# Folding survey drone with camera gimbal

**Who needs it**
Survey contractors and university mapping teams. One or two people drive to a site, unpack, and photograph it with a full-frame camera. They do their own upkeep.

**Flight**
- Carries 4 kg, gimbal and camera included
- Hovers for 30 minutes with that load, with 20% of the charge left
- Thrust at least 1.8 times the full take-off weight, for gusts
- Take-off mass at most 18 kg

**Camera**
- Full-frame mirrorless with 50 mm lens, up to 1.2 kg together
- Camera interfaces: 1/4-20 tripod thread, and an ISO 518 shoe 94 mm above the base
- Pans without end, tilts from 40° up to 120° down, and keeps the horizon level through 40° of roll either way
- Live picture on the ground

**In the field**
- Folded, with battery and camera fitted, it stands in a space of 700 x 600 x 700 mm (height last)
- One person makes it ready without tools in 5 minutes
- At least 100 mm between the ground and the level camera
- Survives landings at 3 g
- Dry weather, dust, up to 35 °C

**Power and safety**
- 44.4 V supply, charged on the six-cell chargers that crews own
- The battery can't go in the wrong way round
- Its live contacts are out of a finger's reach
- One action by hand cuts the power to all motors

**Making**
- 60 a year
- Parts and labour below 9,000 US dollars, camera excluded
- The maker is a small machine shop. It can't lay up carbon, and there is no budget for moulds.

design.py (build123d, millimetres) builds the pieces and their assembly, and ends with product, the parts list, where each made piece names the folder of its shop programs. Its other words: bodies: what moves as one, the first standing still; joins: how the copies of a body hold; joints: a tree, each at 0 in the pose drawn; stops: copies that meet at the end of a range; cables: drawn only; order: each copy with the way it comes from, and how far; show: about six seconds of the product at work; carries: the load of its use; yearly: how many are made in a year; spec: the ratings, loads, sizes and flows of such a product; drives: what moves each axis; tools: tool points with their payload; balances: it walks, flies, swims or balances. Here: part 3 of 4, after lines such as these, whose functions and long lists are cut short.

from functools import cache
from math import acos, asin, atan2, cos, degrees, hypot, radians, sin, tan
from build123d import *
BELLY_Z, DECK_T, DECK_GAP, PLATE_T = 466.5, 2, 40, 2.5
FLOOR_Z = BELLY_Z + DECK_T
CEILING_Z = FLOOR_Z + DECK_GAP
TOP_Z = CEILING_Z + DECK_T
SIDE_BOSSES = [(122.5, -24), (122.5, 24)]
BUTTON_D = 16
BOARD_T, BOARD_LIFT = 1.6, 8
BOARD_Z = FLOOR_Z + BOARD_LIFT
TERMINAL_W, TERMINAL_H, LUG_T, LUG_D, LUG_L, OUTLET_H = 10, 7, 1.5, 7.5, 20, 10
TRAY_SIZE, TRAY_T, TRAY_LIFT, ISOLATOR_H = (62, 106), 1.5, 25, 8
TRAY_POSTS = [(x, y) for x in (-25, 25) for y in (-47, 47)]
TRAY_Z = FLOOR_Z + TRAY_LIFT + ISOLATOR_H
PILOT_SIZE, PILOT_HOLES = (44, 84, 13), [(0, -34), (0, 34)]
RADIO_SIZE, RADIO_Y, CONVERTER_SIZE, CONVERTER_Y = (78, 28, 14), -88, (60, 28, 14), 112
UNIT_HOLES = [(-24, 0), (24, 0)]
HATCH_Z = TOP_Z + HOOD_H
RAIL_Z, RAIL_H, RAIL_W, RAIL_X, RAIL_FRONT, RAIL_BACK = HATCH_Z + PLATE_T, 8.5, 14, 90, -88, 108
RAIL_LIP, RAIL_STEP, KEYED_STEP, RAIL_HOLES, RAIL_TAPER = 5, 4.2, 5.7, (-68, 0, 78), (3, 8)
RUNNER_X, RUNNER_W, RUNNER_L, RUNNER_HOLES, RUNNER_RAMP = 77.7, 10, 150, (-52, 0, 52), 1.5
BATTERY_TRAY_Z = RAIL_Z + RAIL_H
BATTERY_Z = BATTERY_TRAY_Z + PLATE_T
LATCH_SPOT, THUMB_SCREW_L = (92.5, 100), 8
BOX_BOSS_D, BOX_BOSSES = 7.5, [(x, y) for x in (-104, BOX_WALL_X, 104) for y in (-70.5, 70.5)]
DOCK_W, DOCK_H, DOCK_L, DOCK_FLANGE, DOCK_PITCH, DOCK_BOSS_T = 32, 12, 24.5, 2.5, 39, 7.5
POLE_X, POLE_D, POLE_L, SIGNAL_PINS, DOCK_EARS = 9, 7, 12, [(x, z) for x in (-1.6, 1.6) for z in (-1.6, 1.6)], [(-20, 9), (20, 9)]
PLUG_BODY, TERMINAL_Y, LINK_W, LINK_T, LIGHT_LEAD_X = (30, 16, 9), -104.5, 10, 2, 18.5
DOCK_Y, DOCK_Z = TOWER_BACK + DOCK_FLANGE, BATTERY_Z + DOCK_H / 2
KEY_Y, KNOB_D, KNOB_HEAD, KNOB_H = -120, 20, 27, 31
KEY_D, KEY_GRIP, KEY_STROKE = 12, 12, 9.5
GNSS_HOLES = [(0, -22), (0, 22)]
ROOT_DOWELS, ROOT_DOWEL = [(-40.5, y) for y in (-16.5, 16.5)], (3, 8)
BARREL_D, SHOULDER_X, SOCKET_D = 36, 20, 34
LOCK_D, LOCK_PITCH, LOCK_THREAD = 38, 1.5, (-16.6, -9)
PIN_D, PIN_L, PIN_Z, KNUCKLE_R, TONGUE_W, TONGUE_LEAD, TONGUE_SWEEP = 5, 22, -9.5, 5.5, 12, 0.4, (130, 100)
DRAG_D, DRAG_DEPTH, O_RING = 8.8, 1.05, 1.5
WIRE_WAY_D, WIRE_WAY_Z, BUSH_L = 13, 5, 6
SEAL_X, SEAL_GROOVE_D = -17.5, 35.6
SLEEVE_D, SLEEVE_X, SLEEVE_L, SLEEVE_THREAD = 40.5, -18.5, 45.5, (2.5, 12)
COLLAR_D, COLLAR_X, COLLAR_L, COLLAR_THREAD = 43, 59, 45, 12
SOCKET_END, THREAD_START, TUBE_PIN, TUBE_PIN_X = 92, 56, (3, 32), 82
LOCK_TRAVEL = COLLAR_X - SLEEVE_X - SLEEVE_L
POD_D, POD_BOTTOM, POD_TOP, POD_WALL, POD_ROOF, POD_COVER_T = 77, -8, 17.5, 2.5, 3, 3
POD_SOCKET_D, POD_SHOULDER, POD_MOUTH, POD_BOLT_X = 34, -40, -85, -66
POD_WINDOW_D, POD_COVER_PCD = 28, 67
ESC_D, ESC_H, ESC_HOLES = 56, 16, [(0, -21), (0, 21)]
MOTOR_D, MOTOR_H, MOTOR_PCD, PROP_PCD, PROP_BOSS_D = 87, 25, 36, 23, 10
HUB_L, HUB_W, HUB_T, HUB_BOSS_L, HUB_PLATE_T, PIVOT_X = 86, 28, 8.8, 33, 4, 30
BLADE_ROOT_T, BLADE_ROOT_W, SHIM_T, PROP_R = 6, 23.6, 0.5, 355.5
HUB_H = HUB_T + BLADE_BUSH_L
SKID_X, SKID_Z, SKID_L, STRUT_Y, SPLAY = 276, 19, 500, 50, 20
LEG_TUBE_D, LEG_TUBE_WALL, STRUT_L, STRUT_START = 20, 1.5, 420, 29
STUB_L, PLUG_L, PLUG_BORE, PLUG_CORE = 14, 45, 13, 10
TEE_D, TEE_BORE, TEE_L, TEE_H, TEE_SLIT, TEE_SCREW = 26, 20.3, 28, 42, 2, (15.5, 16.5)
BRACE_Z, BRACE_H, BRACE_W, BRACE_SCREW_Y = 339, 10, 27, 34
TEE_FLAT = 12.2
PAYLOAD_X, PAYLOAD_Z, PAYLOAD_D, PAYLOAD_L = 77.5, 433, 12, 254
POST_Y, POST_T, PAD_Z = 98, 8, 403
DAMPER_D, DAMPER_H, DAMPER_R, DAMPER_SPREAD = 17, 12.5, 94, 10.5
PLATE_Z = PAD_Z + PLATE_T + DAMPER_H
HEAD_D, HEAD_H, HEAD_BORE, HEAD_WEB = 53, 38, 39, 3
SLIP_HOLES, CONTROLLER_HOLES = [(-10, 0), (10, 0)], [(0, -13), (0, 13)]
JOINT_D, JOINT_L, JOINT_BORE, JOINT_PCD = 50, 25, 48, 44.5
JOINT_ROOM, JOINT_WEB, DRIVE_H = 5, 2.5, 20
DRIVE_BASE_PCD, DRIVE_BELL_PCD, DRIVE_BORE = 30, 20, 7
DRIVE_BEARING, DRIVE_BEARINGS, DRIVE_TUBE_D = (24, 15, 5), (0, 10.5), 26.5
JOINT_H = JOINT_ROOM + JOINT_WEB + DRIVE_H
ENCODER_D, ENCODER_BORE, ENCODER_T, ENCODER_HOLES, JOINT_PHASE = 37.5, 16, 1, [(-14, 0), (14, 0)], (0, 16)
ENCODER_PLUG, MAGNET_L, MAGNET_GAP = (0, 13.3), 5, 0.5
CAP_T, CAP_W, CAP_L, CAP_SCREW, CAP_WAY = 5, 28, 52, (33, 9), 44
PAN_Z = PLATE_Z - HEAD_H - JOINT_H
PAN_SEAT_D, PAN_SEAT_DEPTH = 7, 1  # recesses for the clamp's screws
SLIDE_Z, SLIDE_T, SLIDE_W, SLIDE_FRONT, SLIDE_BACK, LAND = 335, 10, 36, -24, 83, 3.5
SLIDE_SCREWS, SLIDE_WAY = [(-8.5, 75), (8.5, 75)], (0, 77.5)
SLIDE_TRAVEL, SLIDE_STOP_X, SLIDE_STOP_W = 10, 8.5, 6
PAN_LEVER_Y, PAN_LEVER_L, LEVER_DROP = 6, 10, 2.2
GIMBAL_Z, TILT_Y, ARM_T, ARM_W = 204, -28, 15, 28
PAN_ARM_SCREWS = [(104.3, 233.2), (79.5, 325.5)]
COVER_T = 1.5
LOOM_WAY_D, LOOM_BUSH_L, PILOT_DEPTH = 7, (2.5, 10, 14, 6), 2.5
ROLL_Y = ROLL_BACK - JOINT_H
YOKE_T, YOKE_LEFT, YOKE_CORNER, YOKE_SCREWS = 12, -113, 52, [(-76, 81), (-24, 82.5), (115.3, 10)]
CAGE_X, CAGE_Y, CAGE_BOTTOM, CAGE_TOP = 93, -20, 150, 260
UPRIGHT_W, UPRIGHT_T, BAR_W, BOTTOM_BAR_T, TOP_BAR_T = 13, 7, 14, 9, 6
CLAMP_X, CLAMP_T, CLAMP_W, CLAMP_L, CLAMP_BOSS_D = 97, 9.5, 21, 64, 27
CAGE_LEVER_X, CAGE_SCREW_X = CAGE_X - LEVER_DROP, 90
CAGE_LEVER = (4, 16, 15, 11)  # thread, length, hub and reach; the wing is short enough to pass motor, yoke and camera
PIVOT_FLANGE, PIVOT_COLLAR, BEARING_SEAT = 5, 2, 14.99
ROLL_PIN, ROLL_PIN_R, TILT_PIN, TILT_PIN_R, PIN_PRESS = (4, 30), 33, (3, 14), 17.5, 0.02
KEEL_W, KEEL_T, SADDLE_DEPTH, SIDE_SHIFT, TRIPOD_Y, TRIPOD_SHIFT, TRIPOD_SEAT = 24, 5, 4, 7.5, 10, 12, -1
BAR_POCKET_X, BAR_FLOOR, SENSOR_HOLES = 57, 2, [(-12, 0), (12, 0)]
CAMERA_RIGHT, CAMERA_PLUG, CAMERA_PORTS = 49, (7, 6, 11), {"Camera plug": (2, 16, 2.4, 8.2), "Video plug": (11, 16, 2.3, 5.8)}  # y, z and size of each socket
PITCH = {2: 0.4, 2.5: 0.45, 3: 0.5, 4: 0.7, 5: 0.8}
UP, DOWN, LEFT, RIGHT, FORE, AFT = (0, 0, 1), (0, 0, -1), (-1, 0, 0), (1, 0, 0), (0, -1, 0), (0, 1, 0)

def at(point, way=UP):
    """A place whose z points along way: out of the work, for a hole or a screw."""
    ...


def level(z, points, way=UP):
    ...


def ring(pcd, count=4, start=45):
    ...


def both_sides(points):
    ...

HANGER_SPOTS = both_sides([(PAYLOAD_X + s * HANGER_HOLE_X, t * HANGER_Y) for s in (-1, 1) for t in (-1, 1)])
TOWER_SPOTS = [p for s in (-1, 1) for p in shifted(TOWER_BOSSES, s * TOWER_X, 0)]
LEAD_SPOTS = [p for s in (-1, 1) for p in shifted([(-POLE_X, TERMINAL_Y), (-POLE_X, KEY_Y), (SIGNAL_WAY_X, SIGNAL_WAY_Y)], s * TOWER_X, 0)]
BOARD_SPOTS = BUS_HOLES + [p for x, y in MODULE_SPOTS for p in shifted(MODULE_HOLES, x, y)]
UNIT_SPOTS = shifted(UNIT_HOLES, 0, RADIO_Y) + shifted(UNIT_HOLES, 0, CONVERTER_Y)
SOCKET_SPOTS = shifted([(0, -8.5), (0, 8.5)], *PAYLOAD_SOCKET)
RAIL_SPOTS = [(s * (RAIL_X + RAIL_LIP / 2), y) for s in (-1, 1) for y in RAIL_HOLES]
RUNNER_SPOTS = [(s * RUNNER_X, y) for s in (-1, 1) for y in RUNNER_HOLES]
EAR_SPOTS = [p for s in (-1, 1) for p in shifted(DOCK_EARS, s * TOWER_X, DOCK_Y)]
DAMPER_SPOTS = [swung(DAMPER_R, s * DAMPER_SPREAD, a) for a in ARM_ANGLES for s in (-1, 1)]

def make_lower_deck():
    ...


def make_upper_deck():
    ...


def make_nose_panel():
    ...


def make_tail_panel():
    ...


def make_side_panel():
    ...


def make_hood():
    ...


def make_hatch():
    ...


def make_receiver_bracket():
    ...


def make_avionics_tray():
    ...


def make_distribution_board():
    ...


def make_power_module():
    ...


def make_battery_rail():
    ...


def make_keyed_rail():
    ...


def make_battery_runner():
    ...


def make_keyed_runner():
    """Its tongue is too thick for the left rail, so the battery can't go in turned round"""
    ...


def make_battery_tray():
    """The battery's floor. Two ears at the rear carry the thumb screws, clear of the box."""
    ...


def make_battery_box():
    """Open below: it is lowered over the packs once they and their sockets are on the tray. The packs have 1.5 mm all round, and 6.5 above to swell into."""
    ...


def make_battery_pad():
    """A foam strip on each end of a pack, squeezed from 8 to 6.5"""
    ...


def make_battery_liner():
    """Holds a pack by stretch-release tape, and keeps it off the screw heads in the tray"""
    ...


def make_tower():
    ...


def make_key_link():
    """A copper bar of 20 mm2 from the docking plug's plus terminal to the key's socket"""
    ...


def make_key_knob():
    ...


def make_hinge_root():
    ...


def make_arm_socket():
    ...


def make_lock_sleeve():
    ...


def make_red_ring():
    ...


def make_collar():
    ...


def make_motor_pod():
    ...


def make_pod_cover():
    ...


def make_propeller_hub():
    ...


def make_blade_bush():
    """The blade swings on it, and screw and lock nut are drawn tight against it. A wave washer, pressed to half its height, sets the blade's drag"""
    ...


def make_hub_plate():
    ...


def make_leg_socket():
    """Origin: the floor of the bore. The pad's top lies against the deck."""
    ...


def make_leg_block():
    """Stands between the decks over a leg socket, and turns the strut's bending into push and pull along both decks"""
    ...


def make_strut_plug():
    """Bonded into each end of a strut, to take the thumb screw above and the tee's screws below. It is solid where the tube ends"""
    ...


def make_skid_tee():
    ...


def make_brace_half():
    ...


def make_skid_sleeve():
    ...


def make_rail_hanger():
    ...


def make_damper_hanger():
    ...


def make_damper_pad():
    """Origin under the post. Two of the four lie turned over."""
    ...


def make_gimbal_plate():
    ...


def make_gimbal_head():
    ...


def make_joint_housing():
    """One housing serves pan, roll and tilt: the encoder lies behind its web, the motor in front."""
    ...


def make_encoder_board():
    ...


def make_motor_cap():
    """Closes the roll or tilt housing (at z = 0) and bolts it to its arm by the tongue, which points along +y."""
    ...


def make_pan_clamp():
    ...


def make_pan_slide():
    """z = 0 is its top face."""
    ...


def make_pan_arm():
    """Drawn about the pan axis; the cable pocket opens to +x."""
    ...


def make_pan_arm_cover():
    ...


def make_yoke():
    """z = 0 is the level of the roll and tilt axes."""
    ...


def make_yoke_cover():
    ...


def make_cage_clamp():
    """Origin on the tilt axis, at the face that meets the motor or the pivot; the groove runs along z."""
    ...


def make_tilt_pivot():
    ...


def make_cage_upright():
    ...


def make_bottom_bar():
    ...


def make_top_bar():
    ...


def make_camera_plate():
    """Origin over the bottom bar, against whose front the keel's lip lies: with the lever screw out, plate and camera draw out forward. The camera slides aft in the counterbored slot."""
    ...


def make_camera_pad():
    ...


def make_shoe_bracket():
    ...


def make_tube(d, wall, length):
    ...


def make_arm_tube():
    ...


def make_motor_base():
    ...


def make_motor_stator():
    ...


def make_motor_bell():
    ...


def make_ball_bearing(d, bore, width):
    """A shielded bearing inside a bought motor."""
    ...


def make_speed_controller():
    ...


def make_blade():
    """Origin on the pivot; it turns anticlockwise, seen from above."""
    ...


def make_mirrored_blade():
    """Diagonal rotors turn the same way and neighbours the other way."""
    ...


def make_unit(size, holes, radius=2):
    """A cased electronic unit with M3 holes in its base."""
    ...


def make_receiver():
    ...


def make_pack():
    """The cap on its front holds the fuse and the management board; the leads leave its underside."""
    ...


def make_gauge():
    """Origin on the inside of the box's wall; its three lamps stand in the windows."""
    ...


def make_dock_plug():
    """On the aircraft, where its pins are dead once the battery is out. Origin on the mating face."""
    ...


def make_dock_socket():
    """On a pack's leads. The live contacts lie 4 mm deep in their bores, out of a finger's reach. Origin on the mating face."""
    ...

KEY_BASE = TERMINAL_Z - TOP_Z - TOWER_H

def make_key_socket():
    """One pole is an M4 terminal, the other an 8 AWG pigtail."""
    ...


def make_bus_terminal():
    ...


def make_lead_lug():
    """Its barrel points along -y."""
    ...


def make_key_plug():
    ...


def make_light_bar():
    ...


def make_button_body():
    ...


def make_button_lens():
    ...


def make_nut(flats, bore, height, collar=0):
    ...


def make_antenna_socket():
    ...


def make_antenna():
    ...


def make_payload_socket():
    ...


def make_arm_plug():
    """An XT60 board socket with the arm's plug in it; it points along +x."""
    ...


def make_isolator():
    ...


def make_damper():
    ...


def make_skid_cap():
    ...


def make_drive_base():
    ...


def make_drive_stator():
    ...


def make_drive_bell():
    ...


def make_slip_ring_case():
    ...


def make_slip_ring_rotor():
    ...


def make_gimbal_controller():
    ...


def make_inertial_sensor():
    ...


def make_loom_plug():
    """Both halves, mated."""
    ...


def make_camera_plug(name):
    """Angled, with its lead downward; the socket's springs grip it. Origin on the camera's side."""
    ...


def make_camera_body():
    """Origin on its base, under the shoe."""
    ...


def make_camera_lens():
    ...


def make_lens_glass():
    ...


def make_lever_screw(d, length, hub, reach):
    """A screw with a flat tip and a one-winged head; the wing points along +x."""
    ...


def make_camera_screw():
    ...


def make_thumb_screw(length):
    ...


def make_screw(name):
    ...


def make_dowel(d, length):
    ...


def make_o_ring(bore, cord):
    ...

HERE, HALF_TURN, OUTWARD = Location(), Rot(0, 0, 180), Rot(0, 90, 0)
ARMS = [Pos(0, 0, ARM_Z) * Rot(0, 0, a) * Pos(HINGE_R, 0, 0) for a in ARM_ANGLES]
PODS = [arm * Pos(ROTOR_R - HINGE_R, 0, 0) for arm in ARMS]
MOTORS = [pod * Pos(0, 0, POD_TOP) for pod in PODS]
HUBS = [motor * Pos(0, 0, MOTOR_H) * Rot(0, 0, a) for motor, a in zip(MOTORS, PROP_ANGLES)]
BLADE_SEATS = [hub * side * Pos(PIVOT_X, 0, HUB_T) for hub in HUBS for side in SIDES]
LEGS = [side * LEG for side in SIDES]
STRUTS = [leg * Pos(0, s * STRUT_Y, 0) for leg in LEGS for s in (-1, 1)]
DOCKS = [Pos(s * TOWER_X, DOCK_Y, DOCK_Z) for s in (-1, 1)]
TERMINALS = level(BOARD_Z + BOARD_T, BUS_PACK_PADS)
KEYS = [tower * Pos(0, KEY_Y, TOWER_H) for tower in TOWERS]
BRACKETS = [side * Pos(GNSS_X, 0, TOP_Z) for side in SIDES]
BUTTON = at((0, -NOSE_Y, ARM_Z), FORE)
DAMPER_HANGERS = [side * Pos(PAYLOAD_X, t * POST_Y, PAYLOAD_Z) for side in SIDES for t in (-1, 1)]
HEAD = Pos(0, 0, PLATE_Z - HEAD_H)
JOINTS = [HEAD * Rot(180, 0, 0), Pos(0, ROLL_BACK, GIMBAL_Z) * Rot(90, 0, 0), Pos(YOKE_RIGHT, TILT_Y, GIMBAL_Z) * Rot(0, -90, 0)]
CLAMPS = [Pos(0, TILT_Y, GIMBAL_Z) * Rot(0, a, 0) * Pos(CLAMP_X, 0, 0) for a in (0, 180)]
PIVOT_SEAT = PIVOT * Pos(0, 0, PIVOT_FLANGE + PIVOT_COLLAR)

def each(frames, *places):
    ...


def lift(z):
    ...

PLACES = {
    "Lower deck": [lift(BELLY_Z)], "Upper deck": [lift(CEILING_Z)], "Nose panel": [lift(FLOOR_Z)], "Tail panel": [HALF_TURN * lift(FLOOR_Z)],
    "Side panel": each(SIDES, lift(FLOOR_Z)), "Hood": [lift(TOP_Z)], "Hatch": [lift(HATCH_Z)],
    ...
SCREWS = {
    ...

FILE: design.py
    "Side screw": ("TAPPING 2.9x13", level(TOP_Z + PLATE_T, both_sides(SIDE_BOSSES))),
    "Tower screw": ("TAPPING 2.9x9.5", level(CEILING_Z, TOWER_SPOTS, DOWN)),
    "Receiver screw": ("ISO10642 M3x8", each(BRACKETS, *level(0, GNSS_HOLES, DOWN))),
    "Board screw": ("ISO7380 M3x5", level(BELLY_Z, BOARD_SPOTS, DOWN) + level(BOARD_Z + BOARD_T, BOARD_SPOTS)),
    "Unit screw": ("ISO7380 M3x8", level(BELLY_Z, UNIT_SPOTS + TRAY_POSTS, DOWN)),
    "Tray screw": ("ISO7380 M3x6", level(TRAY_Z, PILOT_HOLES, DOWN) + level(TRAY_Z + TRAY_T, TRAY_POSTS)),
    "Socket screw": ("ISO4762 M2x6", level(BELLY_Z, SOCKET_SPOTS, DOWN)),
    "Rail screw": ("ISO10642 M3x10", level(HATCH_Z, RAIL_SPOTS, DOWN)),
    "Runner screw": ("ISO10642 M3x10", level(BATTERY_Z, RUNNER_SPOTS)),
    "Box screw": ("TAPPING 2.9x13", level(BATTERY_TRAY_Z, BOX_BOSSES, DOWN)),
    "Ear screw": ("ISO7380 M3x8", level(BATTERY_TRAY_Z, EAR_SPOTS, DOWN)),
    "Dock screw": ("TAPPING 2.2x9.5", each(DOCKS, *[at((s * DOCK_PITCH / 2, 0, 0), AFT) for s in (-1, 1)])),
    "Link screw": ("ISO7380 M4x8", each(PLACES["Key link"], *level(0, both_sides([(0, (TERMINAL_Y - KEY_Y) / 2)]), DOWN))),
    "Terminal screw": ("ISO7380 M5x8", each(TERMINALS, lift(TERMINAL_H + LUG_T))),
    "Pod bolt": ("ISO4762 M3x40", each(PODS, at((POD_BOLT_X, 0.4 - POD_SOCKET_D / 2, 0), FORE))),
    "Motor screw": ("ISO4762 M4x8", each(PODS, *level(POD_TOP - POD_ROOF, ring(MOTOR_PCD), DOWN))),
    "Controller screw": ("ISO10642 M3x8", each(PODS, *level(POD_BOTTOM - POD_COVER_T, ESC_HOLES, DOWN))),
    "Pod screw": ("ISO10642 M3x8", each(PODS, *level(POD_BOTTOM - POD_COVER_T, ring(POD_COVER_PCD), DOWN))),
    "Hub screw": ("ISO10642 M3x25", each(HUBS, *level(HUB_H + HUB_PLATE_T, ring(PROP_PCD)))),
    "Blade screw": ("ISO10642 M5x22", each(HUBS, *level(HUB_H + HUB_PLATE_T, both_sides([(PIVOT_X, 0)])))),
    "Tee screw": ("ISO7380 M3x16", each(STRUTS, *[at((5.5, s * TEE_SCREW[0], TEE_SCREW[1]), RIGHT) for s in (-1, 1)])),
    "Strut screw": ("ISO7380 M4x10", each(STRUTS, *[at((s * TEE_FLAT, 0, STRUT_START - STUB_L / 2), (s, 0, 0)) for s in (-1, 1)])),
    "Brace screw": ("ISO4762 M3x20", each(PLACES["Brace half"], at((BRACE_W / 2 - 4, BRACE_SCREW_Y, 0), RIGHT))),
    "Hanger screw": ("ISO7380 M3x8", level(FLOOR_Z, HANGER_SPOTS)),
    "Pinch screw": ("ISO4762 M3x10", each(DAMPER_HANGERS, at((5, 0, 11), RIGHT))),
    "Pad screw": ("ISO7380 M4x10", each(DAMPER_HANGERS, at((0, 0, PAD_Z - PAYLOAD_Z), DOWN))),
    "Damper screw": ("ISO7380 M3x6", level(PLATE_Z + PLATE_T, DAMPER_SPOTS) + level(PAD_Z, DAMPER_SPOTS, DOWN)),
    "Head screw": ("ISO4762 M3x45", level(PLATE_Z + PLATE_T, ring(JOINT_PCD))),
    "Gimbal controller screw": ("ISO7380 M3x6", level(PLATE_Z + PLATE_T, CONTROLLER_HOLES)),
    "Slip ring screw": ("ISO4762 M2x5", each([HEAD], *level(HEAD_WEB + 2, SLIP_HOLES))),
    "Drive screw": ("ISO10642 M3x6", each(JOINTS, *level(JOINT_ROOM, ring(DRIVE_BASE_PCD), DOWN))),
    "Encoder screw": ("ISO4762 M2x3", each(JOINTS, *level(JOINT_ROOM - ENCODER_T, ENCODER_HOLES, DOWN))),
    "Cap screw": ("ISO4762 M3x10", each(JOINTS[1:], *level(-CAP_T, ring(JOINT_PCD), DOWN))),
    "Tongue screw": ("ISO10642 M4x12", each(JOINTS[1:], *level(-CAP_T, [(s * CAP_SCREW[1], CAP_SCREW[0]) for s in (-1, 1)], DOWN))),
    "Pan clamp screw": ("ISO10642 M3x10", level(SLIDE_Z + SLIDE_T + PAN_SEAT_DEPTH, ring(DRIVE_BELL_PCD), DOWN)),
    "Stop screw": ("ISO4762 M3x6", level(SLIDE_Z + SLIDE_T, [(SLIDE_STOP_X, 0)], DOWN)),
    "Slide screw": ("ISO10642 M4x16", level(SLIDE_Z + SLIDE_T, SLIDE_SCREWS)),
    "Cover screw": ("ISO4762 M2x5", [at((ARM_W / 2 + COVER_T, y, z), RIGHT) for y, z in PAN_ARM_SCREWS] + level(GIMBAL_Z + ARM_W / 2 + COVER_T, YOKE_SCREWS)),
    "Yoke screw": ("ISO4762 M3x6", each(JOINTS[1:2], *level(JOINT_H + 3, ring(DRIVE_BELL_PCD)))),
    "Clamp screw": ("ISO10642 M3x8", each(CLAMPS, *[at((CAGE_X - CLAMP_X, y, z), LEFT) for y, z in ring(DRIVE_BELL_PCD)])),
    "Pivot screw": ("ISO7380 M3x6", [PIVOT_SEAT * lift(5.5)]),
    "Bottom bar screw": ("ISO10642 M3x16", level(CAGE_BOTTOM - BOTTOM_BAR_T, [(s * CAGE_SCREW_X, CAGE_Y) for s in (1, -1)], DOWN)),
    "Top bar screw": ("ISO10642 M3x12", level(CAGE_TOP + TOP_BAR_T, [(s * CAGE_SCREW_X, CAGE_Y) for s in (1, -1)])),
    "Shoe screw": ("ISO7380 M3x12", level(CAGE_TOP + TOP_BAR_T, [(0, CAGE_Y)])),
    "Sensor screw": ("ISO4762 M2x4", each(PLACES["Inertial sensor"], *level(2, SENSOR_HOLES))),
}
PLACES.update({name: places for name, (_, places) in SCREWS.items()})


def copies(name, piece=None):
    piece = piece or make_screw(SCREWS[name][0])
    return [place * piece for place in PLACES[name]]


if __name__ == "__main__":
    assembly = Compound(children=[
        *copies("Lower deck", make_lower_deck()),  # Lower deck
        *copies("Upper deck", make_upper_deck()),  # Upper deck
        *copies("Nose panel", make_nose_panel()),  # Nose panel
        *copies("Tail panel", make_tail_panel()),  # Tail panel
        *copies("Side panel", make_side_panel()),  # Side panel
        *copies("Hood", make_hood()),  # Hood
        *copies("Hatch", make_hatch()),  # Hatch
        *copies("Receiver bracket", make_receiver_bracket()),  # Receiver bracket
        *copies("Satellite receiver", make_receiver()),  # Satellite receiver
        *copies("Avionics tray", make_avionics_tray()),  # Avionics tray
        *copies("Autopilot", make_unit(PILOT_SIZE, PILOT_HOLES, 5)),  # Autopilot
        *copies("Tray post", make_nut(5.5, 3, TRAY_LIFT)),  # Tray post
        *copies("Isolator", make_isolator()),  # Isolator
        *copies("Distribution board", make_distribution_board()),  # Distribution board
        *copies("Power module", make_power_module()),  # Power module
        *copies("Board post", make_nut(5.5, 3, BOARD_LIFT)),  # Board post

        *copies("Arm plug", make_arm_plug()),  # Arm plug
        *copies("Bus terminal", make_bus_terminal()),  # Bus terminal
        *copies("Lead lug", make_lead_lug()),  # Lead lug
        *copies("Radio", make_unit(RADIO_SIZE, UNIT_HOLES)),  # Radio
        *copies("Converter", make_unit(CONVERTER_SIZE, UNIT_HOLES)),  # Converter
        *copies("Payload socket", make_payload_socket()),  # Payload socket
        *copies("Antenna socket", make_antenna_socket()),  # Antenna socket
        *copies("Antenna nut", make_nut(8, 6.35, 2)),  # Antenna nut
        *copies("Antenna", make_antenna()),  # Antenna
        *copies("Button body", make_button_body()),  # Button body
        *copies("Button lens", make_button_lens()),  # Button lens
        *copies("Button nut", make_nut(18, BUTTON_D, 3)),  # Button nut
        *copies("Tower", make_tower()),  # Tower
        *copies("Light bar", make_light_bar()),  # Light bar
        *copies("Dock socket", make_dock_socket()),  # Dock socket
        *copies("Key socket", make_key_socket()),  # Key socket
        *copies("Key link", make_key_link()),  # Key link
        *copies("Key plug", make_key_plug()),  # Key plug
        *copies("Key knob", make_key_knob()),  # Key knob
        *copies("Battery rail", make_battery_rail()),  # Battery rail
        *copies("Keyed rail", make_keyed_rail()),  # Keyed rail
        *copies("Battery runner", make_battery_runner()),  # Battery runner
        *copies("Keyed runner", make_keyed_runner()),  # Keyed runner
        *copies("Battery tray", make_battery_tray()),  # Battery tray
        *copies("Battery box", make_battery_box()),  # Battery box
        *copies("Charge gauge", make_gauge()),  # Charge gauge
        *copies("Dock plug", make_dock_plug()),  # Dock plug
        *copies("Battery liner", make_battery_liner()),  # Battery liner
        *copies("Battery pack", make_pack()),  # Battery pack
        *copies("Battery pad", make_battery_pad()),  # Battery pad
        *copies("Battery thumb screw", make_thumb_screw(THUMB_SCREW_L)),  # Battery thumb screw
        *copies("Hinge root", make_hinge_root()),  # Hinge root
        *copies("Hinge pin", make_dowel(PIN_D, PIN_L)),  # Hinge pin
        *copies("Root dowel", make_dowel(*ROOT_DOWEL)),  # Root dowel
        *copies("Drag ring", make_o_ring(PIN_D, O_RING)),  # Drag ring
        *copies("Lock O-ring", make_o_ring(SEAL_GROOVE_D - 0.1, O_RING)),  # Lock O-ring
        *copies("Arm socket", make_arm_socket()),  # Arm socket
        *copies("Lock sleeve", make_lock_sleeve()),  # Lock sleeve
        *copies("Red ring", make_red_ring()),  # Red ring
        *copies("Collar", make_collar()),  # Collar
        *copies("Arm tube", make_arm_tube()),  # Arm tube
        *copies("Tube pin", make_dowel(*TUBE_PIN)),  # Tube pin
        *copies("Cable bush", make_tube(WIRE_WAY_D - 0.06, 1, BUSH_L)),  # Cable bush
        *copies("Motor pod", make_motor_pod()),  # Motor pod
        *copies("Pod cover", make_pod_cover()),  # Pod cover
        *copies("Speed controller", make_speed_controller()),  # Speed controller
        *copies("Pod nut", make_nut(5.5, 3, 2.4, 1.6)),  # Pod nut
        *copies("Motor base", make_motor_base()),  # Motor base
        *copies("Motor stator", make_motor_stator()),  # Motor stator
        *copies("Motor bell", make_motor_bell()),  # Motor bell
        *copies("Motor bearing", make_ball_bearing(24, 15, 5)),  # Motor bearing
        *copies("Propeller hub", make_propeller_hub()),  # Propeller hub
        *copies("Hub plate", make_hub_plate()),  # Hub plate
        *copies("Blade CCW", make_blade()),  # Blade CCW
        *copies("Blade CW", make_mirrored_blade()),  # Blade CW
        *copies("Blade washer", make_tube(20, 5.9, SHIM_T)),  # Blade washer
        *copies("Blade bush", make_blade_bush()),  # Blade bush
        *copies("Wave washer", make_tube(16, 3.8, 0.5)),  # Wave washer
        *copies("Blade nut", make_nut(8, 5, 4.7, 1.5)),  # Blade nut
        *copies("Leg socket", make_leg_socket()),  # Leg socket
        *copies("Leg block", make_leg_block()),  # Leg block
        *copies("Strut", make_tube(LEG_TUBE_D, LEG_TUBE_WALL, STRUT_L)),  # Strut
        *copies("Strut plug", make_strut_plug()),  # Strut plug
        *copies("Leg thumb screw", make_thumb_screw(12)),  # Leg thumb screw
        *copies("Skid tee", make_skid_tee()),  # Skid tee
        *copies("Tee nut", make_nut(5.5, 3, 2.4, 1.6)),  # Tee nut
        *copies("Brace half", make_brace_half()),  # Brace half
        *copies("Skid", make_tube(LEG_TUBE_D, LEG_TUBE_WALL, SKID_L)),  # Skid
        *copies("Skid sleeve", make_skid_sleeve()),  # Skid sleeve
        *copies("Skid cap", make_skid_cap()),  # Skid cap
        *copies("Payload rail", make_tube(PAYLOAD_D, 1.5, PAYLOAD_L)),  # Payload rail
        *copies("Rail hanger", make_rail_hanger()),  # Rail hanger
        *copies("Damper hanger", make_damper_hanger()),  # Damper hanger
        *copies("Damper pad", make_damper_pad()),  # Damper pad
        *copies("Damper", make_damper()),  # Damper
        *copies("Gimbal plate", make_gimbal_plate()),  # Gimbal plate
        *copies("Gimbal head", make_gimbal_head()),  # Gimbal head
        *copies("Gimbal controller", make_gimbal_controller()),  # Gimbal controller
        *copies("Slip ring case", make_slip_ring_case()),  # Slip ring case
        *copies("Slip ring rotor", make_slip_ring_rotor()),  # Slip ring rotor
        *copies("Joint housing", make_joint_housing()),  # Joint housing
        *copies("Encoder board", make_encoder_board()),  # Encoder board
        *copies("Encoder magnet", make_tube(15, 2.5, MAGNET_L)),  # Encoder magnet
        *copies("Motor cap", make_motor_cap()),  # Motor cap
        *copies("Drive base", make_drive_base()),  # Drive base
        *copies("Drive stator", make_drive_stator()),  # Drive stator
        *copies("Drive bell", make_drive_bell()),  # Drive bell
        *copies("Drive bearing", make_ball_bearing(*DRIVE_BEARING)),  # Drive bearing
        *copies("Pan clamp", make_pan_clamp()),  # Pan clamp
        *copies("Pan slide", make_pan_slide()),  # Pan slide
        *copies("Pan arm", make_pan_arm()),  # Pan arm
        *copies("Pan arm cover", make_pan_arm_cover()),  # Pan arm cover
        *copies("Pan lever", make_lever_screw(4, PAN_LEVER_L, 8, 20)),  # Pan lever
        *copies("Clamp bush", make_tube(LOOM_WAY_D - 0.06, 0.5, LOOM_BUSH_L[1])),  # Clamp bush
        *copies("Arm bush", make_tube(LOOM_WAY_D - 0.06, 0.5, LOOM_BUSH_L[2])),  # Arm bush
        *copies("Loom bush", make_tube(LOOM_WAY_D - 0.06, 0.5, LOOM_BUSH_L[0])),  # Loom bush
        *copies("Yoke bush", make_tube(LOOM_WAY_D - 0.06, 0.5, LOOM_BUSH_L[3])),  # Yoke bush
        *copies("Loom plug", make_loom_plug()),  # Loom plug
        *copies("Yoke", make_yoke()),  # Yoke
        *copies("Yoke cover", make_yoke_cover()),  # Yoke cover
        *copies("Bearing outer ring", make_tube(15, 2.9, 5)),  # Bearing outer ring
        *copies("Bearing inner ring", make_tube(8.9, 1.45, 5)),  # Bearing inner ring
        *copies("Tilt pivot", make_tilt_pivot()),  # Tilt pivot
        *copies("Pivot washer", make_tube(7, 1.9, 0.5)),  # Pivot washer
        *copies("Bearing plug", make_dowel(BEARING_SEAT + 0.4, 1.5)),  # Bearing plug
        *copies("Cage clamp", make_cage_clamp()),  # Cage clamp
        *copies("Roll stop pin", make_dowel(*ROLL_PIN)),  # Roll stop pin
        *copies("Tilt stop pin", make_dowel(*TILT_PIN)),  # Tilt stop pin
        *copies("Cage upright", make_cage_upright()),  # Cage upright
        *copies("Cage lever", make_lever_screw(*CAGE_LEVER)),  # Cage lever
        *copies("Bottom bar", make_bottom_bar()),  # Bottom bar
        *copies("Top bar", make_top_bar()),  # Top bar
        *copies("Shoe bracket", make_shoe_bracket()),  # Shoe bracket
        *copies("Shoe nut", make_nut(5.5, 3, 2.4)),  # Shoe nut
        *copies("Camera plate", make_camera_plate()),  # Camera plate
        *copies("Camera pad", make_camera_pad()),  # Camera pad
        *copies("Inertial sensor", make_inertial_sensor()),  # Inertial sensor
        *copies("Camera body", make_camera_body()),  # Camera body
        *copies("Camera lens", make_camera_lens()),  # Camera lens
        *copies("Lens glass", make_lens_glass()),  # Lens glass
        *copies("Camera screw", make_camera_screw()),  # Camera screw
        *copies("Camera plug", make_camera_plug("Camera plug")),  # Camera plug
        *copies("Video plug", make_camera_plug("Video plug")),  # Video plug
        *copies("Plate lever", make_lever_screw(5, 12, 12, 20)),  # Plate lever
        *copies("Root screw"),  # Root screw
        *copies("Leg screw"),  # Leg screw
        *copies("Hood screw"),  # Hood screw
        *copies("Bracket screw"),  # Bracket screw
        *copies("Panel screw"),  # Panel screw
        *copies("Side screw"),  # Side screw
        *copies("Tower screw"),  # Tower screw
        *copies("Receiver screw"),  # Receiver screw
        *copies("Board screw"),  # Board screw
        *copies("Unit screw"),  # Unit screw
        *copies("Tray screw"),  # Tray screw
        *copies("Socket screw"),  # Socket screw
        *copies("Rail screw"),  # Rail screw
        *copies("Runner screw"),  # Runner screw
        *copies("Box screw"),  # Box screw
        *copies("Ear screw"),  # Ear screw
        *copies("Dock screw"),  # Dock screw
        *copies("Link screw"),  # Link screw
        *copies("Terminal screw"),  # Terminal screw
        *copies("Pod bolt"),  # Pod bolt
        *copies("Motor screw"),  # Motor screw
        *copies("Controller screw"),  # Controller screw
        *copies("Pod screw"),  # Pod screw
        *copies("Hub screw"),  # Hub screw
        *copies("Blade screw"),  # Blade screw
        *copies("Tee screw"),  # Tee screw
        *copies("Strut screw"),  # Strut screw
        *copies("Brace screw"),  # Brace screw
        *copies("Hanger screw"),  # Hanger screw
        *copies("Pinch screw"),  # Pinch screw
        *copies("Pad screw"),  # Pad screw
        *copies("Damper screw"),  # Damper screw
        *copies("Head screw"),  # Head screw
        *copies("Gimbal controller screw"),  # Gimbal controller screw
        *copies("Slip ring screw"),  # Slip ring screw
        *copies("Drive screw"),  # Drive screw
        *copies("Encoder screw"),  # Encoder screw
        *copies("Cap screw"),  # Cap screw
        *copies("Tongue screw"),  # Tongue screw
        *copies("Pan clamp screw"),  # Pan clamp screw
        *copies("Slide screw"),  # Slide screw
        *copies("Stop screw"),  # Stop screw
        *copies("Cover screw"),  # Cover screw
        *copies("Yoke screw"),  # Yoke screw
        *copies("Clamp screw"),  # Clamp screw
        *copies("Pivot screw"),  # Pivot screw
        *copies("Bottom bar screw"),  # Bottom bar screw
        *copies("Top bar screw"),  # Top bar screw
        *copies("Shoe screw"),  # Shoe screw
        *copies("Sensor screw"),  # Sensor screw
    ])


# ---- The product

def named(name, *numbers):
    """The names of a piece's copies: all, or those with these numbers."""
    return [f"{name}-{k}" for k in numbers or range(1, len(PLACES[name]) + 1)]


def share(k, count, *names):
    """Of each piece, the copies that belong to the k-th of so many like groups."""
    return [copy for name in names for n in [len(PLACES[name]) // count] for copy in named(name)[k * n:(k + 1) * n]]


def point(frame, *xyz):
    return [round(v, 3) for v in (frame * Pos(*xyz)).position]


def way(frame, direction=UP):
    return [round(v, 6) for v in (frame * Pos(*direction)).position - frame.position]


def made(name, material, finish, **more):
    return {name: {"folder": name.lower().replace(" ", "_"), "material": material, "finish": finish, **more}}


def bought(name, title, material, finish, grams, threads=()):
    return {name: {"bought": title, "material": material, "finish": finish, "grams": grams, **({"threads": list(threads)} if threads else {})}}


def tapped(places, m, depth, pitch=None, male=False):
    return [{"male": male, "d": m, "pitch": pitch or PITCH[m], "from": point(p, 0, 0, 0), "to": point(p, 0, 0, -depth)} for p in places]


def stud(m, length, pitch=None):
    return tapped([HERE], m, length, pitch, True)


LAMINATE, PRINTED, ALLOY, STRONG_ALLOY = "phenolic laminate", "PA12", "aluminium 6061-T6", "aluminium 7075-T6"
BLACK, CARBON, ANODISED = "#1c1c1e plastic", "#22252b plastic", "black anodised"
MOTOR = "brushless outrunner motor 8108, 100 KV, 36 slots 42 poles, 44 V 45 A, 1.5 N m, 3 N m peak"
# The gimbal overhangs the roll motor's bearings: 230 N on the front one with the heaviest camera, and 700 N in a landing at 3 g.
DRIVE = "brushless gimbal motor 4211, hollow 15 mm shaft in two preloaded 6802 bearings of 1.25 kN static rating, 24 V, 0.3 N m, 0.75 N m peak"
DOCK = "blind-mate docking {}, two 7 mm poles of 150 A and four signal contacts, {}"
SLIP_RING, KEY = "capsule slip ring 12.5 mm, 24 ways of 2 A and one HDMI channel", "anti-spark loop key with panel socket, 150 A"
CAMERA, PUSH = "full-frame mirrorless camera with 50 mm lens, fed and triggered by USB-C, HDMI output", "panel push button 16 mm, momentary, flush, 3 A, lit 5 V"
SMA = "SMA bulkhead socket with pigtail"
FOOT = [at((0, 0, 0), DOWN)]

pieces = {}
for entry in [
    *[made(n, LAMINATE, CARBON) for n in ("Hatch", "Receiver bracket", "Avionics tray", "Battery tray", "Pan arm cover", "Yoke cover")],
    *[made(n, ALLOY, ANODISED) for n in ("Lower deck", "Upper deck", "Damper pad", "Gimbal plate")],
    *[made(n, PRINTED, BLACK) for n in ("Nose panel", "Tail panel", "Side panel", "Hood", "Tower", "Key knob", "Battery box", "Skid tee", "Shoe bracket")],
    *[made(n, ALLOY, ANODISED) for n in ("Battery rail", "Keyed rail", "Battery runner", "Keyed runner", "Motor pod", "Pod cover", "Leg block", "Brace half", "Damper hanger", "Gimbal head", "Joint housing", "Motor cap",
                                         "Pan clamp", "Pan slide", "Pan arm", "Yoke", "Cage clamp", "Tilt pivot", "Cage upright", "Bottom bar", "Top bar", "Camera plate")],
    *[made(n, STRONG_ALLOY, ANODISED) for n in ("Propeller hub", "Hub plate", "Leg socket", "Strut plug")],
    made("Blade bush", "stainless steel 303", "stainless steel"), made("Key link", "copper", "tin"),
    *[made(n, "FR4", "green") for n in ("Distribution board", "Power module", "Encoder board")],
    made("Hinge root", STRONG_ALLOY, ANODISED, threads=tapped([at((LOCK_THREAD[1], 0, 0), RIGHT)], LOCK_D, LOCK_THREAD[1] - LOCK_THREAD[0], LOCK_PITCH, True)),
    made("Arm socket", STRONG_ALLOY, ANODISED, threads=tapped([at((SOCKET_END, 0, 0), RIGHT)], SOCKET_D, SOCKET_END - THREAD_START, LOCK_PITCH, True)),
    made("Lock sleeve", ALLOY, ANODISED, threads=tapped([at((0, 0, SLEEVE_THREAD[0]), DOWN)], LOCK_D, SLEEVE_THREAD[1] - SLEEVE_THREAD[0], LOCK_PITCH)),
    made("Collar", ALLOY, ANODISED, threads=tapped(FOOT, SOCKET_D, COLLAR_THREAD, LOCK_PITCH)),
    made("Red ring", ALLOY, "#c0282e anodised"), made("Rail hanger", ALLOY, "aluminium"),
    made("Skid sleeve", "foam", "#202020 rubber"), made("Battery pad", "foam", "dark grey rubber"), made("Camera pad", "rubber", "black rubber"),
    made("Battery liner", "rubber", "black rubber"),
    # The shop lays up no carbon: tubes come cut to length, and blades as matched pairs.
    bought("Arm tube", "roll-wrapped carbon tube 30 x 27 x 290, cross-drilled at both ends", "carbon fibre", CARBON, 60),
    bought("Strut", "roll-wrapped carbon tube 20 x 17 x 420", "carbon fibre", CARBON, 57),
    bought("Skid", "roll-wrapped carbon tube 20 x 17 x 500", "carbon fibre", CARBON, 68),
    bought("Payload rail", "roll-wrapped carbon tube 12 x 9 x 254", "carbon fibre", CARBON, 20),
    bought("Blade CCW", "carbon propeller blade 28 x 9.2, CCW", "carbon fibre", "#4a4640 plastic", 44),
    bought("Blade CW", "carbon propeller blade 28 x 9.2, CW", "carbon fibre", "#4a4640 plastic", 44),
    bought("Blade washer", "nylon washer 8.2 x 20 x 0.5", "PA6", BLACK, 0.2),
    bought("Motor base", MOTOR, "aluminium 7075", ANODISED, 48, tapped(level(0, ring(MOTOR_PCD), DOWN), 4, 5.5)),
    bought("Motor stator", MOTOR, "copper on silicon steel", "copper", 122),
    bought("Motor bell", MOTOR, "aluminium and steel", ANODISED, 88, tapped(level(MOTOR_H, ring(PROP_PCD)), 3, 5.6)),
    bought("Motor bearing", MOTOR, "bearing steel", "steel", 7),
    bought("Speed controller", "potted three-phase speed controller 60 A, 6 to 12 cells, round, with current sensor and telemetry", "aluminium and resin", "#3a2a1c plastic", 62, tapped(level(0, ESC_HOLES, DOWN), 3, 6.5)),
    bought("Drive base", DRIVE, "aluminium", ANODISED, 9, tapped(level(0, ring(DRIVE_BASE_PCD), DOWN), 3, 3.5)),
    bought("Drive stator", DRIVE, "copper on silicon steel", "copper", 56),
    bought("Drive bell", DRIVE, "aluminium and steel", ANODISED, 46, tapped(level(DRIVE_H, ring(DRIVE_BELL_PCD)), 3, 4.3)),
    bought("Drive bearing", DRIVE, "bearing steel", "steel", 7),
    bought("Encoder magnet", "ring magnet 15 x 10 x 5, magnetised across, neodymium", "neodymium magnet", "nickel", 3.7),
    bought("Slip ring case", SLIP_RING, "PC", BLACK, 7), bought("Slip ring rotor", SLIP_RING, "PC", "brass", 3),
    bought("Gimbal controller", "three-axis gimbal controller 24 V 4 A, round, with USB-C camera outlet 9 V 2 A and HDMI feed-through", "FR4", "green", 16, tapped(level(0, CONTROLLER_HOLES), 3, 5)),
    bought("Inertial sensor", "inertial sensor module, CAN, 5 V", "FR4", BLACK, 4),
    bought("Loom plug", "keyed wire-to-wire plug pair, 40 ways, 2 A, crimp contacts", "PA6", "white plastic", 3),
    bought("Camera plug", "angled USB-C plug, 9 V 2 A", "PVC", BLACK, 1.5), bought("Video plug", "angled micro HDMI plug", "PVC", BLACK, 1.5),
    bought("Camera body", CAMERA, "magnesium", "#18181a plastic", 625, tapped([at((0, TRIPOD_Y, 0), DOWN)], 6.35, 6.5, 1.27)),
    bought("Camera lens", CAMERA, "aluminium and glass", "#2b2b2e plastic", 170), bought("Lens glass", CAMERA, "glass", "#0c1016 plastic", 16),
    bought("Autopilot", "autopilot with gyroscopes, accelerometers and barometer, two 5 V inputs", "aluminium", "#d06a1c plastic", 60, tapped(level(0, PILOT_HOLES, DOWN), 3, 7)),
    bought("Radio", "2.4 GHz data and video radio with HDMI input, 15 to 58 V, 6 W", "aluminium", "dark grey paint", 68, tapped(level(0, UNIT_HOLES, DOWN), 3, 7)),
    bought("Converter", "DC converter 36 to 60 V in, 24 V 6 A out", "aluminium", "aluminium", 55, tapped(level(0, UNIT_HOLES, DOWN), 3, 7)),
    bought("Satellite receiver", "satellite receiver with compass, CAN, 5 V", "ABS", BLACK, 50, tapped(level(0, GNSS_HOLES, DOWN), 3, 7)),
    bought("Battery pack", "lithium pouch pack, six cells, 22.2 V 27 Ah, with 150 A fuse, thermistor, and a protection board that balances the cells and reports them on isolated CAN", "lithium polymer", "#28507a plastic", 2455),
    bought("Charge gauge", "charge gauge, three lamps, CAN, 5 V", "PC", "dark grey plastic", 2),
    bought("Dock plug", DOCK.format("plug", "floating 1 mm, with M4 terminal and 8 AWG pigtail"), "PA6-GF30", BLACK, 20, tapped([at((POLE_X, TERMINAL_Y - DOCK_Y, -PLUG_BODY[2] / 2), DOWN)], 4, 7)),
    bought("Dock socket", DOCK.format("socket", "recessed and touch-proof"), "PA6-GF30", BLACK, 22, tapped(level(-DOCK_H / 2, DOCK_EARS, DOWN), 3, 7)),
    bought("Bus terminal", "board screw terminal M5, soldered, 85 A, 150 A peak", "brass", "tin", 6, tapped([lift(TERMINAL_H)], 5, TERMINAL_H)),
    bought("Lead lug", "crimp ring terminal 8 AWG, M5, sleeved", "copper", "tin", 3),
    bought("Key socket", KEY, "PA6-GF30", BLACK, 11, tapped([at((POLE_X, 0, KEY_BASE), DOWN)], 4, 7)), bought("Key plug", KEY, "PA6-GF30", "brass", 8),
    bought("Light bar", "LED light bar 44 x 6, white, 5 V 0.5 W", "PC", "white plastic", 2),
    bought("Button body", PUSH, "aluminium", ANODISED, 11, stud(BUTTON_D, 15, 1)), bought("Button lens", PUSH, "PC", "white plastic", 1),
    bought("Button nut", PUSH, "nickel brass", "nickel", 2.4, tapped(FOOT, BUTTON_D, 3, 1)),
    bought("Antenna socket", SMA, "brass", "gold", 5, stud(6.35, 18, 0.706)), bought("Antenna nut", "SMA nut 1/4-36", "brass", "gold", 0.4, tapped(FOOT, 6.35, 2, 0.706)),
    bought("Antenna", "whip antenna 2.4 GHz, SMA", "TPE", BLACK, 7, tapped(FOOT, 6.35, 13.5, 0.706)),
    bought("Payload socket", "XT30 panel socket, 24 V 6 A", "PA6", "yellow plastic", 3, tapped(level(0, [(0, -8.5), (0, 8.5)], DOWN), 2, 4)),
    bought("Arm plug", "XT60 board socket with plug, 60 A", "PA6", "yellow plastic", 9),
    bought("Board post", "aluminium pillar M3 x 8, tapped through", "aluminium", "aluminium", 0.5, tapped([lift(BOARD_LIFT)], 3, BOARD_LIFT)),
    bought("Tray post", "aluminium pillar M3 x 25, tapped through", "aluminium", "aluminium", 1.4, tapped([lift(TRAY_LIFT)], 3, TRAY_LIFT)),
    bought("Isolator", "rubber buffer mount 8 x 8 M3, stud and tapped hole", "rubber on steel", "black rubber", 1.5, stud(3, 6) + tapped([lift(ISOLATOR_H)], 3, 5.5)),
    bought("Damper", "silicone damper 17 x 12.5 M3, two tapped holes", "silicone on steel", "#3f9fc8 rubber", 4, tapped([lift(DAMPER_H)] + FOOT, 3, 4.5)),
    bought("Skid cap", "tube end plug for round tube 20 x 1.5", "rubber", "dark grey rubber", 3),
    bought("Cable bush", "nylon cable bush 13 x 11 x 6", "PA6", BLACK, 0.3),
    *[bought(name, f"nylon cable bush 7 x 6 x {length}", "PA6", BLACK, 0.1) for name, length in zip(("Loom bush", "Clamp bush", "Arm bush", "Yoke bush"), LOOM_BUSH_L)],
    bought("Bearing plug", "rubber blanking plug for a bore of 15", "rubber", "black rubber", 0.3),
    *[bought(name, f"hardened dowel pin {d} m6 x {length}, steel, ISO 8734", "hardened steel, 60 HRC", "blackened steel", grams)
      for name, (d, length), grams in (("Roll stop pin", ROLL_PIN, 3), ("Tilt stop pin", TILT_PIN, 0.8))],
    bought("Battery thumb screw", "knurled thumb screw M4 x 8, with collar, head 16 x 9.5", "stainless steel 304", "blackened steel", 8, stud(4, THUMB_SCREW_L)),
    bought("Leg thumb screw", "knurled thumb screw M4 x 12, with collar, head 16 x 9.5", "stainless steel 304", "blackened steel", 8, stud(4, 12)),
    bought("Pan lever", "lever screw M4 x 10, flat tip", "stainless steel 304", "stainless steel", 6, stud(4, PAN_LEVER_L)),
    bought("Cage lever", "lever screw M4 x 16, flat tip, long hub, short wing", "stainless steel 304", "stainless steel", 10, stud(*CAGE_LEVER[:2])),
    bought("Plate lever", "lever screw M5 x 12", "stainless steel 304", "stainless steel", 11, stud(5, 12)),
    bought("Camera screw", "camera screw 1/4-20 x 9.5, slotted head 10 x 2.5", "stainless steel 304", "stainless steel", 3.5, stud(6.35, 9.5, 1.27)),
    {"Hinge pin": {"bought": "ISO2338 5x22"}, "Root dowel": {"bought": "ISO2338 3x8"}, "Tube pin": {"bought": "ISO2338 3x32"},
     "Lock O-ring": {"bought": "ORING 35.5x1.5"}, "Drag ring": {"bought": "ORING 5x1.5"}, "Wave washer": {"bought": "DIN137 M8"}, "Blade nut": {"bought": "ISO7040 M5"},
     "Pivot washer": {"bought": "ISO7089 M3"},
     "Pod nut": {"bought": "ISO10511 M3", "finish": "blackened steel"}, "Tee nut": {"bought": "ISO10511 M3", "finish": "blackened steel"},
     "Shoe nut": {"bought": "ISO4032 M3", "finish": "blackened steel"}, "Bearing outer ring": {"bought": "BEARING 696"}, "Bearing inner ring": {"bought": "BEARING 696"}},
    {name: {"bought": standard, "finish": "blackened steel"} for name, (standard, _) in SCREWS.items()},
]:
    pieces.update(entry)

FOUR = range(4)
BLADES = [share(k // 2, 2, "Blade CW" if k % 2 else "Blade CCW") for k in FOUR]
BUSHES = [named("Cable bush", 3 * k + 1, 3 * k + 2, 3 * k + 3) for k in FOUR]  # in hinge root, arm socket and pod
DECK_BUSHES = named("Cable bush")[-len(LEAD_SPOTS):]
JOINT_CASE = ("Joint housing", "Encoder board", "Drive base", "Drive stator", "Drive bearing", "Drive screw", "Encoder screw")
JOINT_OUTPUT = ("Drive bell", "Encoder magnet")

# Balance is set by hand on four slides: pan slide +-10, cage +-20, camera plate +-7.5 sideways, camera 12 aft.
bodies = {"frame": named("Lower deck"), "button": named("Button lens"),
          "battery": share(0, 1, "Battery tray", "Battery runner", "Keyed runner", "Runner screw", "Battery box", "Box screw", "Charge gauge",
                           "Battery liner", "Battery pack", "Battery pad", "Dock socket", "Ear screw")}
for k in (0, 1):
    bodies[f"key {k + 1}"] = share(k, 2, "Key plug", "Key knob")
    bodies[f"battery screw {k + 1}"] = share(k, 2, "Battery thumb screw")
for k in FOUR:
    bodies[f"arm {k + 1}"] = share(k, 4, "Arm socket", "Drag ring", "Collar", "Arm tube", "Tube pin", "Motor pod", "Pod cover", "Speed controller", "Pod nut", "Pod bolt", "Motor base", "Motor stator",
                                   "Motor bearing", "Motor screw", "Controller screw", "Pod screw") + BUSHES[k][1:]
    bodies[f"sleeve {k + 1}"] = share(k, 4, "Lock sleeve", "Red ring")
    bodies[f"propeller {k + 1}"] = share(k, 4, "Motor bell", "Propeller hub", "Hub plate", "Blade bush", "Blade washer", "Wave washer", "Hub screw", "Blade screw", "Blade nut")
    bodies.update({f"blade {2 * k + n + 1}": [blade] for n, blade in enumerate(BLADES[k])})
bodies["pan link"] = (share(0, 3, *JOINT_OUTPUT) + share(1, 3, *JOINT_CASE) + share(0, 2, "Motor cap", "Cap screw", "Tongue screw") + named("Cover screw", 1, 2) + named("Loom bush", 1, 2)
                      + share(0, 1, "Slip ring rotor", "Pan clamp", "Pan clamp screw", "Pan slide", "Slide screw", "Stop screw", "Pan lever", "Pan arm", "Pan arm cover", "Loom plug", "Clamp bush", "Arm bush", "Roll stop pin"))
bodies["roll link"] = (share(1, 3, *JOINT_OUTPUT) + share(2, 3, *JOINT_CASE) + share(1, 2, "Motor cap", "Cap screw", "Tongue screw") + named("Cover screw", 3, 4, 5) + named("Loom bush", 3)
                       + share(0, 1, "Yoke", "Yoke bush", "Yoke cover", "Yoke screw", "Bearing outer ring", "Bearing plug") + named("Tilt stop pin", 2))
bodies["tilt link"] = share(2, 3, *JOINT_OUTPUT) + named("Tilt stop pin", 1) + share(
    0, 1, "Cage clamp", "Clamp screw", "Tilt pivot", "Bearing inner ring", "Pivot washer", "Pivot screw", "Cage upright", "Cage lever", "Bottom bar", "Top bar", "Bottom bar screw", "Top bar screw",
    "Shoe bracket", "Shoe screw", "Shoe nut", "Plate lever", "Camera plate", "Camera pad", "Camera screw", "Inertial sensor", "Sensor screw", "Camera body", "Camera lens", "Lens glass", *CAMERA_PORTS)


def paired(first, second, how):
    """Each copy of the first piece with the copy of the second that it belongs to."""
    each_of = len(PLACES[first]) // len(PLACES[second])
    return [[copy, named(second)[k // each_of], how] for k, copy in enumerate(named(first))]


# Screws in metal and the collars take medium threadlocker; thumb screws and levers come with a nylon locking patch.
joins = [*paired("Hinge pin", "Hinge root", "press"), *paired("Root dowel", "Hinge root", "press"), *paired("Tube pin", "Arm socket", "press"),
         *paired("Red ring", "Lock sleeve", "glue"), *paired("Arm tube", "Arm socket", "glue"), *paired("Arm tube", "Motor pod", "glue"),
         *paired("Strut plug", "Strut", "glue"), *paired("Skid tee", "Skid", "clamp"), *paired("Skid sleeve", "Skid", "press"), *paired("Skid cap", "Skid", "press"),
         *[[f"Skid tee-{k + 1}", f"Strut plug-{2 * k + 1}", "clamp"] for k in FOUR],
         *[[half, strut, "clamp"] for k in (0, 1) for half in share(k, 2, "Brace half") for strut in share(k, 2, "Strut")],
         *paired("Rail hanger", "Payload rail", "glue"), *paired("Damper hanger", "Payload rail", "clamp"),
         *paired("Encoder magnet", "Drive bell", "glue"), *paired("Light bar", "Tower", "glue"),
         *paired("Key socket", "Tower", "glue"), *paired("Key knob", "Key plug", "glue"), *paired("Arm plug", "Distribution board", "solder"),
         *paired("Bus terminal", "Distribution board", "solder"), ["Charge gauge-1", "Battery box-1", "glue"], ["Loom plug-1", "Pan arm-1", "glue"],
         *[[f"{plug}-1", "Camera body-1", "press"] for plug in CAMERA_PORTS],
         *paired("Battery pad", "Battery box", "glue"), *paired("Battery liner", "Battery tray", "glue"), *paired("Battery pack", "Battery liner", "glue"),
         ["Camera pad-1", "Camera plate-1", "glue"], ["Slip ring rotor-1", "Drive bell-1", "glue"],
         *[[bush, f"{wall}-{k + 1}", "glue"] for k in FOUR for bush, wall in zip(BUSHES[k], ("Hinge root", "Arm socket", "Motor pod"))],
         *[[bush, f"{wall}-1", "glue"] for bush, wall in zip(named("Loom bush"), ("Pan slide", "Pan arm", "Yoke"))], ["Yoke bush-1", "Yoke-1", "glue"],
         *[[bush, "Upper deck-1", "glue"] for bush in DECK_BUSHES],
         ["Cable bush-13", "Gimbal plate-1", "glue"], ["Clamp bush-1", "Pan clamp-1", "glue"], ["Arm bush-1", "Pan arm-1", "glue"],
         ["Bearing outer ring-1", "Yoke-1", "press"], ["Bearing plug-1", "Yoke-1", "press"],
         ["Roll stop pin-1", "Pan arm-1", "press"], ["Tilt stop pin-1", "Tilt pivot-1", "press"], ["Tilt stop pin-2", "Yoke-1", "press"]]

# A sleeve is a union nut, captive on its arm: it leaves the root's thread after five turns, and is then slid back to the collar.
LOCK_TURNS = 5
# A blade swings straight as it spins, and folds either way until it meets the corner of the hub's boss.
BOSS_CORNER = (HUB_BOSS_L / 2 - PIVOT_X, HUB_W / 2)
BLADE_FOLD = round(degrees(atan2(*BOSS_CORNER[::-1]) - asin(BLADE_ROOT_W / 2 / hypot(*BOSS_CORNER))), 1)
joints, stops, drives = [], [], []
for k, (arm, motor) in enumerate(zip(ARMS, MOTORS), 1):
    joints += [
        {"name": f"fold {k}", "type": "hinge", "on": "frame", "moves": f"arm {k}", "at": point(arm, 0, 0, PIN_Z), "axis": way(arm, AFT), "range": [0, 90],
         "after": {f"lock {k}.turn": 360 * LOCK_TURNS, f"lock {k}.slide": LOCK_TRAVEL}, "holds_by": [f"Lock sleeve-{k}", f"Hinge root-{k}"]},
        {"name": f"lock {k}", "type": "turn-slide", "on": f"arm {k}", "moves": f"sleeve {k}", "at": point(arm, 0, 0, 0), "axis": way(arm, RIGHT),
         "range": [0, LOCK_TRAVEL], "holds_by": [f"Lock O-ring-{k}", f"Lock sleeve-{k}"]},
        {"name": f"rotor {k}", "type": "hinge", "on": f"arm {k}", "moves": f"propeller {k}", "at": point(motor, 0, 0, 0), "axis": UP if k % 2 else DOWN}]
    stops += [{"joint": f"fold {k}", "at": angle, "between": [f"Arm socket-{k}", f"Hinge root-{k}"]} for angle in (0, 90)]
    stops += [{"joint": f"lock {k}.slide", "at": end, "between": [f"Lock sleeve-{k}", f"{stop}-{k}"]} for end, stop in ((0, "Arm socket"), (LOCK_TRAVEL, "Collar"))]
    drives.append({"joint": f"rotor {k}", "by": [f"Motor stator-{k}", f"Motor bell-{k}"], "rated": 1.5, "peak": 3, "speed": 3700 * 6})
for n, (blade, place) in enumerate(zip(sum(BLADES, []), BLADE_SEATS), 1):
    hub = (n + 1) // 2
    joints.append({"name": f"blade {n}", "type": "hinge", "on": f"propeller {hub}", "moves": f"blade {n}", "at": point(place, 0, 0, 0), "axis": UP,
                   "range": [-BLADE_FOLD, BLADE_FOLD], "holds_by": [f"Blade washer-{2 * n - 1}", blade]})
    stops += [{"joint": f"blade {n}", "at": s * BLADE_FOLD, "between": [blade, f"Propeller hub-{hub}"]} for s in (-1, 1)]
UNSCREWED = 360 * THUMB_SCREW_L / PITCH[4]
for k, (key, screw) in enumerate(zip(KEYS, PLACES["Battery thumb screw"]), 1):
    joints += [{"name": f"key {k}", "type": "slide", "on": "frame", "moves": f"key {k}", "at": point(key, 0, 0, 0), "axis": UP, "range": [0, KEY_STROKE + 1],
                "comes_out": True, "holds_by": [f"Key plug-{k}", f"Key socket-{k}"]},
               {"name": f"battery screw {k}", "type": "screw", "on": "frame", "moves": f"battery screw {k}", "at": point(screw, 0, 0, 0), "axis": UP, "pitch": PITCH[4],
                "range": [0, UNSCREWED], "comes_out": True}]
    stops += [{"joint": f"key {k}", "at": 0, "between": [f"Key knob-{k}", f"Tower-{k}"]},
              {"joint": f"battery screw {k}", "at": 0, "between": [f"Battery thumb screw-{k}", "Battery tray-1"]}]
joints.append({"name": "battery", "type": "slide", "on": "frame", "moves": "battery", "at": [0, 0, BATTERY_TRAY_Z], "axis": AFT, "range": [0, RAIL_BACK + RUNNER_L / 2 + RAIL_TAPER[1] + 1],
               "comes_out": True, "after": {f"battery screw {k}": UNSCREWED for k in (1, 2)}})
stops.append({"joint": "battery", "at": 0, "between": ["Dock socket-1", "Dock plug-1"]})
# Stop pins beyond the controller's ranges, at 58 degrees of roll and 170 of tilt, keep the looms from winding up when the gimbal is off.
joints += [{"name": "pan", "type": "hinge", "on": "frame", "moves": "pan link", "at": [0, 0, PAN_Z], "axis": UP},
           {"name": "roll", "type": "hinge", "on": "pan link", "moves": "roll link", "at": [0, ROLL_Y, GIMBAL_Z], "axis": AFT, "range": [-45, 45]},
           {"name": "tilt", "type": "hinge", "on": "roll link", "moves": "tilt link", "at": [CLAMP_X, TILT_Y, GIMBAL_Z], "axis": RIGHT, "range": [-45, 135]},
           {"name": "arming button", "type": "slide", "on": "frame", "moves": "button", "at": point(BUTTON, 0, 0, 0), "axis": AFT, "range": [0, 1.5]}]
drives += [{"joint": name, "by": [f"Drive stator-{k}", f"Drive bell-{k}"], "rated": 0.3, "peak": 0.75, "speed": 360} for k, name in enumerate(("pan", "roll", "tilt"), 1)]


def put(items, side=None, travel=40):
    return [{"put": items, **({"from": list(side), "travel": travel} if side else {})}]


def drive_in(items, travel=None):
    """Screws, nuts and the like, each along its own axis; those that come the same way share a step."""
    steps = {}
    for copy in items:
        name, _, number = copy.rpartition("-")
        length = float(SCREWS[name][0].split("x")[1]) + 1 if name in SCREWS else 20
        steps.setdefault((tuple(way(PLACES[name][int(number) - 1])), travel or length), []).append(copy)
    return [step for (side, length), group in steps.items() for step in put(group, side, length)]


def aside(name, steps, side, travel):
    """A group that is built first, and then put in as one."""
    return [{"group": name, "steps": steps}] + put(["@" + name], side, travel)

def arm_steps(k):
    """The arm's leads are pushed out from the open body with their 5 mm bullet plugs first, and plugged into the controller as its cover goes on."""
    mine = lambda *names: share(k, 4, *names)
    out, inward, across, back = (way(ARMS[k], d) for d in (RIGHT, LEFT, AFT, FORE))
    socket = put(mine("Arm socket")) + put([BUSHES[k][1]], inward, 15) + put(mine("Drag ring")[:1], back, 20) + put(mine("Drag ring")[1:], across, 20)
    sleeve = put(mine("Lock sleeve")) + put(mine("Red ring"), out, 12)
    cover = put(mine("Pod cover")) + put(mine("Speed controller"), UP) + drive_in(mine("Controller screw"))
    pod = put(mine("Motor pod")) + put([BUSHES[k][2]], inward, 55) + put(mine("Motor base", "Motor stator", "Motor bell", "Motor bearing"), UP) + drive_in(mine("Motor screw"))
    return (put(mine("Lock O-ring"), out, 30) + put([BUSHES[k][0]], out, 20) + aside(f"socket {k + 1}", socket, out, 15) + put(mine("Hinge pin"), across, 35)
            + aside(f"lock {k + 1}", sleeve, out, 115) + put(mine("Arm tube"), out, 80) + put(mine("Tube pin"), across, 40) + put(mine("Collar"), out, 270)
            + aside(f"pod {k + 1}", pod, out, 50) + drive_in(mine("Pod bolt", "Pod nut")) + aside(f"cover {k + 1}", cover, DOWN, 30) + drive_in(mine("Pod screw")))


def propeller_steps(k):
    mine = lambda *names: share(k, 4, *names)
    washers = mine("Blade washer")
    steps = put(mine("Propeller hub"))
    for layer in (mine("Blade bush"), mine("Wave washer"), washers[0::2], BLADES[k], washers[1::2], mine("Hub plate")):
        steps += put(layer, UP)
    return aside(f"propeller {k + 1}", steps + drive_in(mine("Blade screw", "Blade nut")), UP, 20) + drive_in(mine("Hub screw"))


def leg_steps(k):
    mine = lambda *names: share(k, 2, *names)
    up, down, out, inward, ends = way(LEGS[k]), way(LEGS[k], DOWN), way(LEGS[k], RIGHT), way(LEGS[k], LEFT), [way(LEGS[k], d) for d in (FORE, AFT)]
    steps = put(mine("Skid"))
    for name, travel in (("Skid tee", 230), ("Skid sleeve", 170), ("Skid cap", 20)):
        steps += [step for copy, end in zip(mine(name), ends) for step in put([copy], end, travel)]
    for n in (2 * k, 2 * k + 1):
        lower, upper = share(n, 4, "Strut plug")
        steps += aside(f"strut {n + 1}", put(share(n, 4, "Strut")) + put([lower], down, 50) + put([upper], up, 50), up, 35)
    steps += drive_in(mine("Strut screw", "Tee screw", "Tee nut")) + put(mine("Brace half")[:1], out) + put(mine("Brace half")[1:], inward) + drive_in(mine("Brace screw"))
    return aside(f"leg {k + 1}", steps, down, 30) + drive_in(mine("Leg thumb screw"))


def rail_steps(k):
    steps = put(share(k, 2, "Payload rail"))
    for name in ("Rail hanger", "Damper hanger"):
        steps += [step for copy, place in zip(share(k, 2, name), PLACES[name][2 * k:]) for step in put([copy], AFT if place.position.Y > 0 else FORE, 60)]
    return aside(f"rail {k + 1}", steps + drive_in(share(k, 2, "Pinch screw")), DOWN, 20)


def joint_steps(k):
    """A gimbal motor in its housing, with its encoder."""
    mine = lambda *names: share(k, 3, *names)
    rear = way(JOINTS[k], DOWN)
    return (put(mine("Joint housing")) + put(mine("Drive base", "Drive stator", "Drive bell", "Drive bearing"), way(JOINTS[k]), 35) + drive_in(mine("Drive screw"))
            + put(mine("Encoder magnet"), rear, 10) + put(mine("Encoder board"), rear, 10) + drive_in(mine("Encoder screw")))


def capped_joint(k):
    return joint_steps(k) + put(named("Motor cap", k), way(JOINTS[k], DOWN), 10) + drive_in(share(k - 1, 2, "Cap screw"))


def fit(name, side=UP, travel=40):
    return put(named(name), side, travel)


def loom_bush(number, side):
    return put(named("Loom bush", number), side, 15)


def fasten(*names):
    return drive_in(share(0, 1, *names))


head = put(named("Gimbal head")) + put(share(0, 1, "Slip ring case", "Slip ring rotor"), UP, 55) + fasten("Slip ring screw")
plate = put(named("Gimbal plate")) + put(named("Cable bush", 13), UP, 5) + fit("Gimbal controller", DOWN) + fasten("Gimbal controller screw") + fit("Damper", DOWN) + drive_in(share(0, 2, "Damper screw"))
pivot = put(named("Tilt pivot")) + put(named("Tilt stop pin", 1), FORE, 10) + put(named("Cage clamp", 2), RIGHT) + drive_in(share(1, 2, "Clamp screw"))
camera = (put(named("Camera plate")) + fit("Camera pad") + put(share(0, 1, "Camera body", "Camera lens", "Lens glass"), UP) + fasten("Camera screw"))
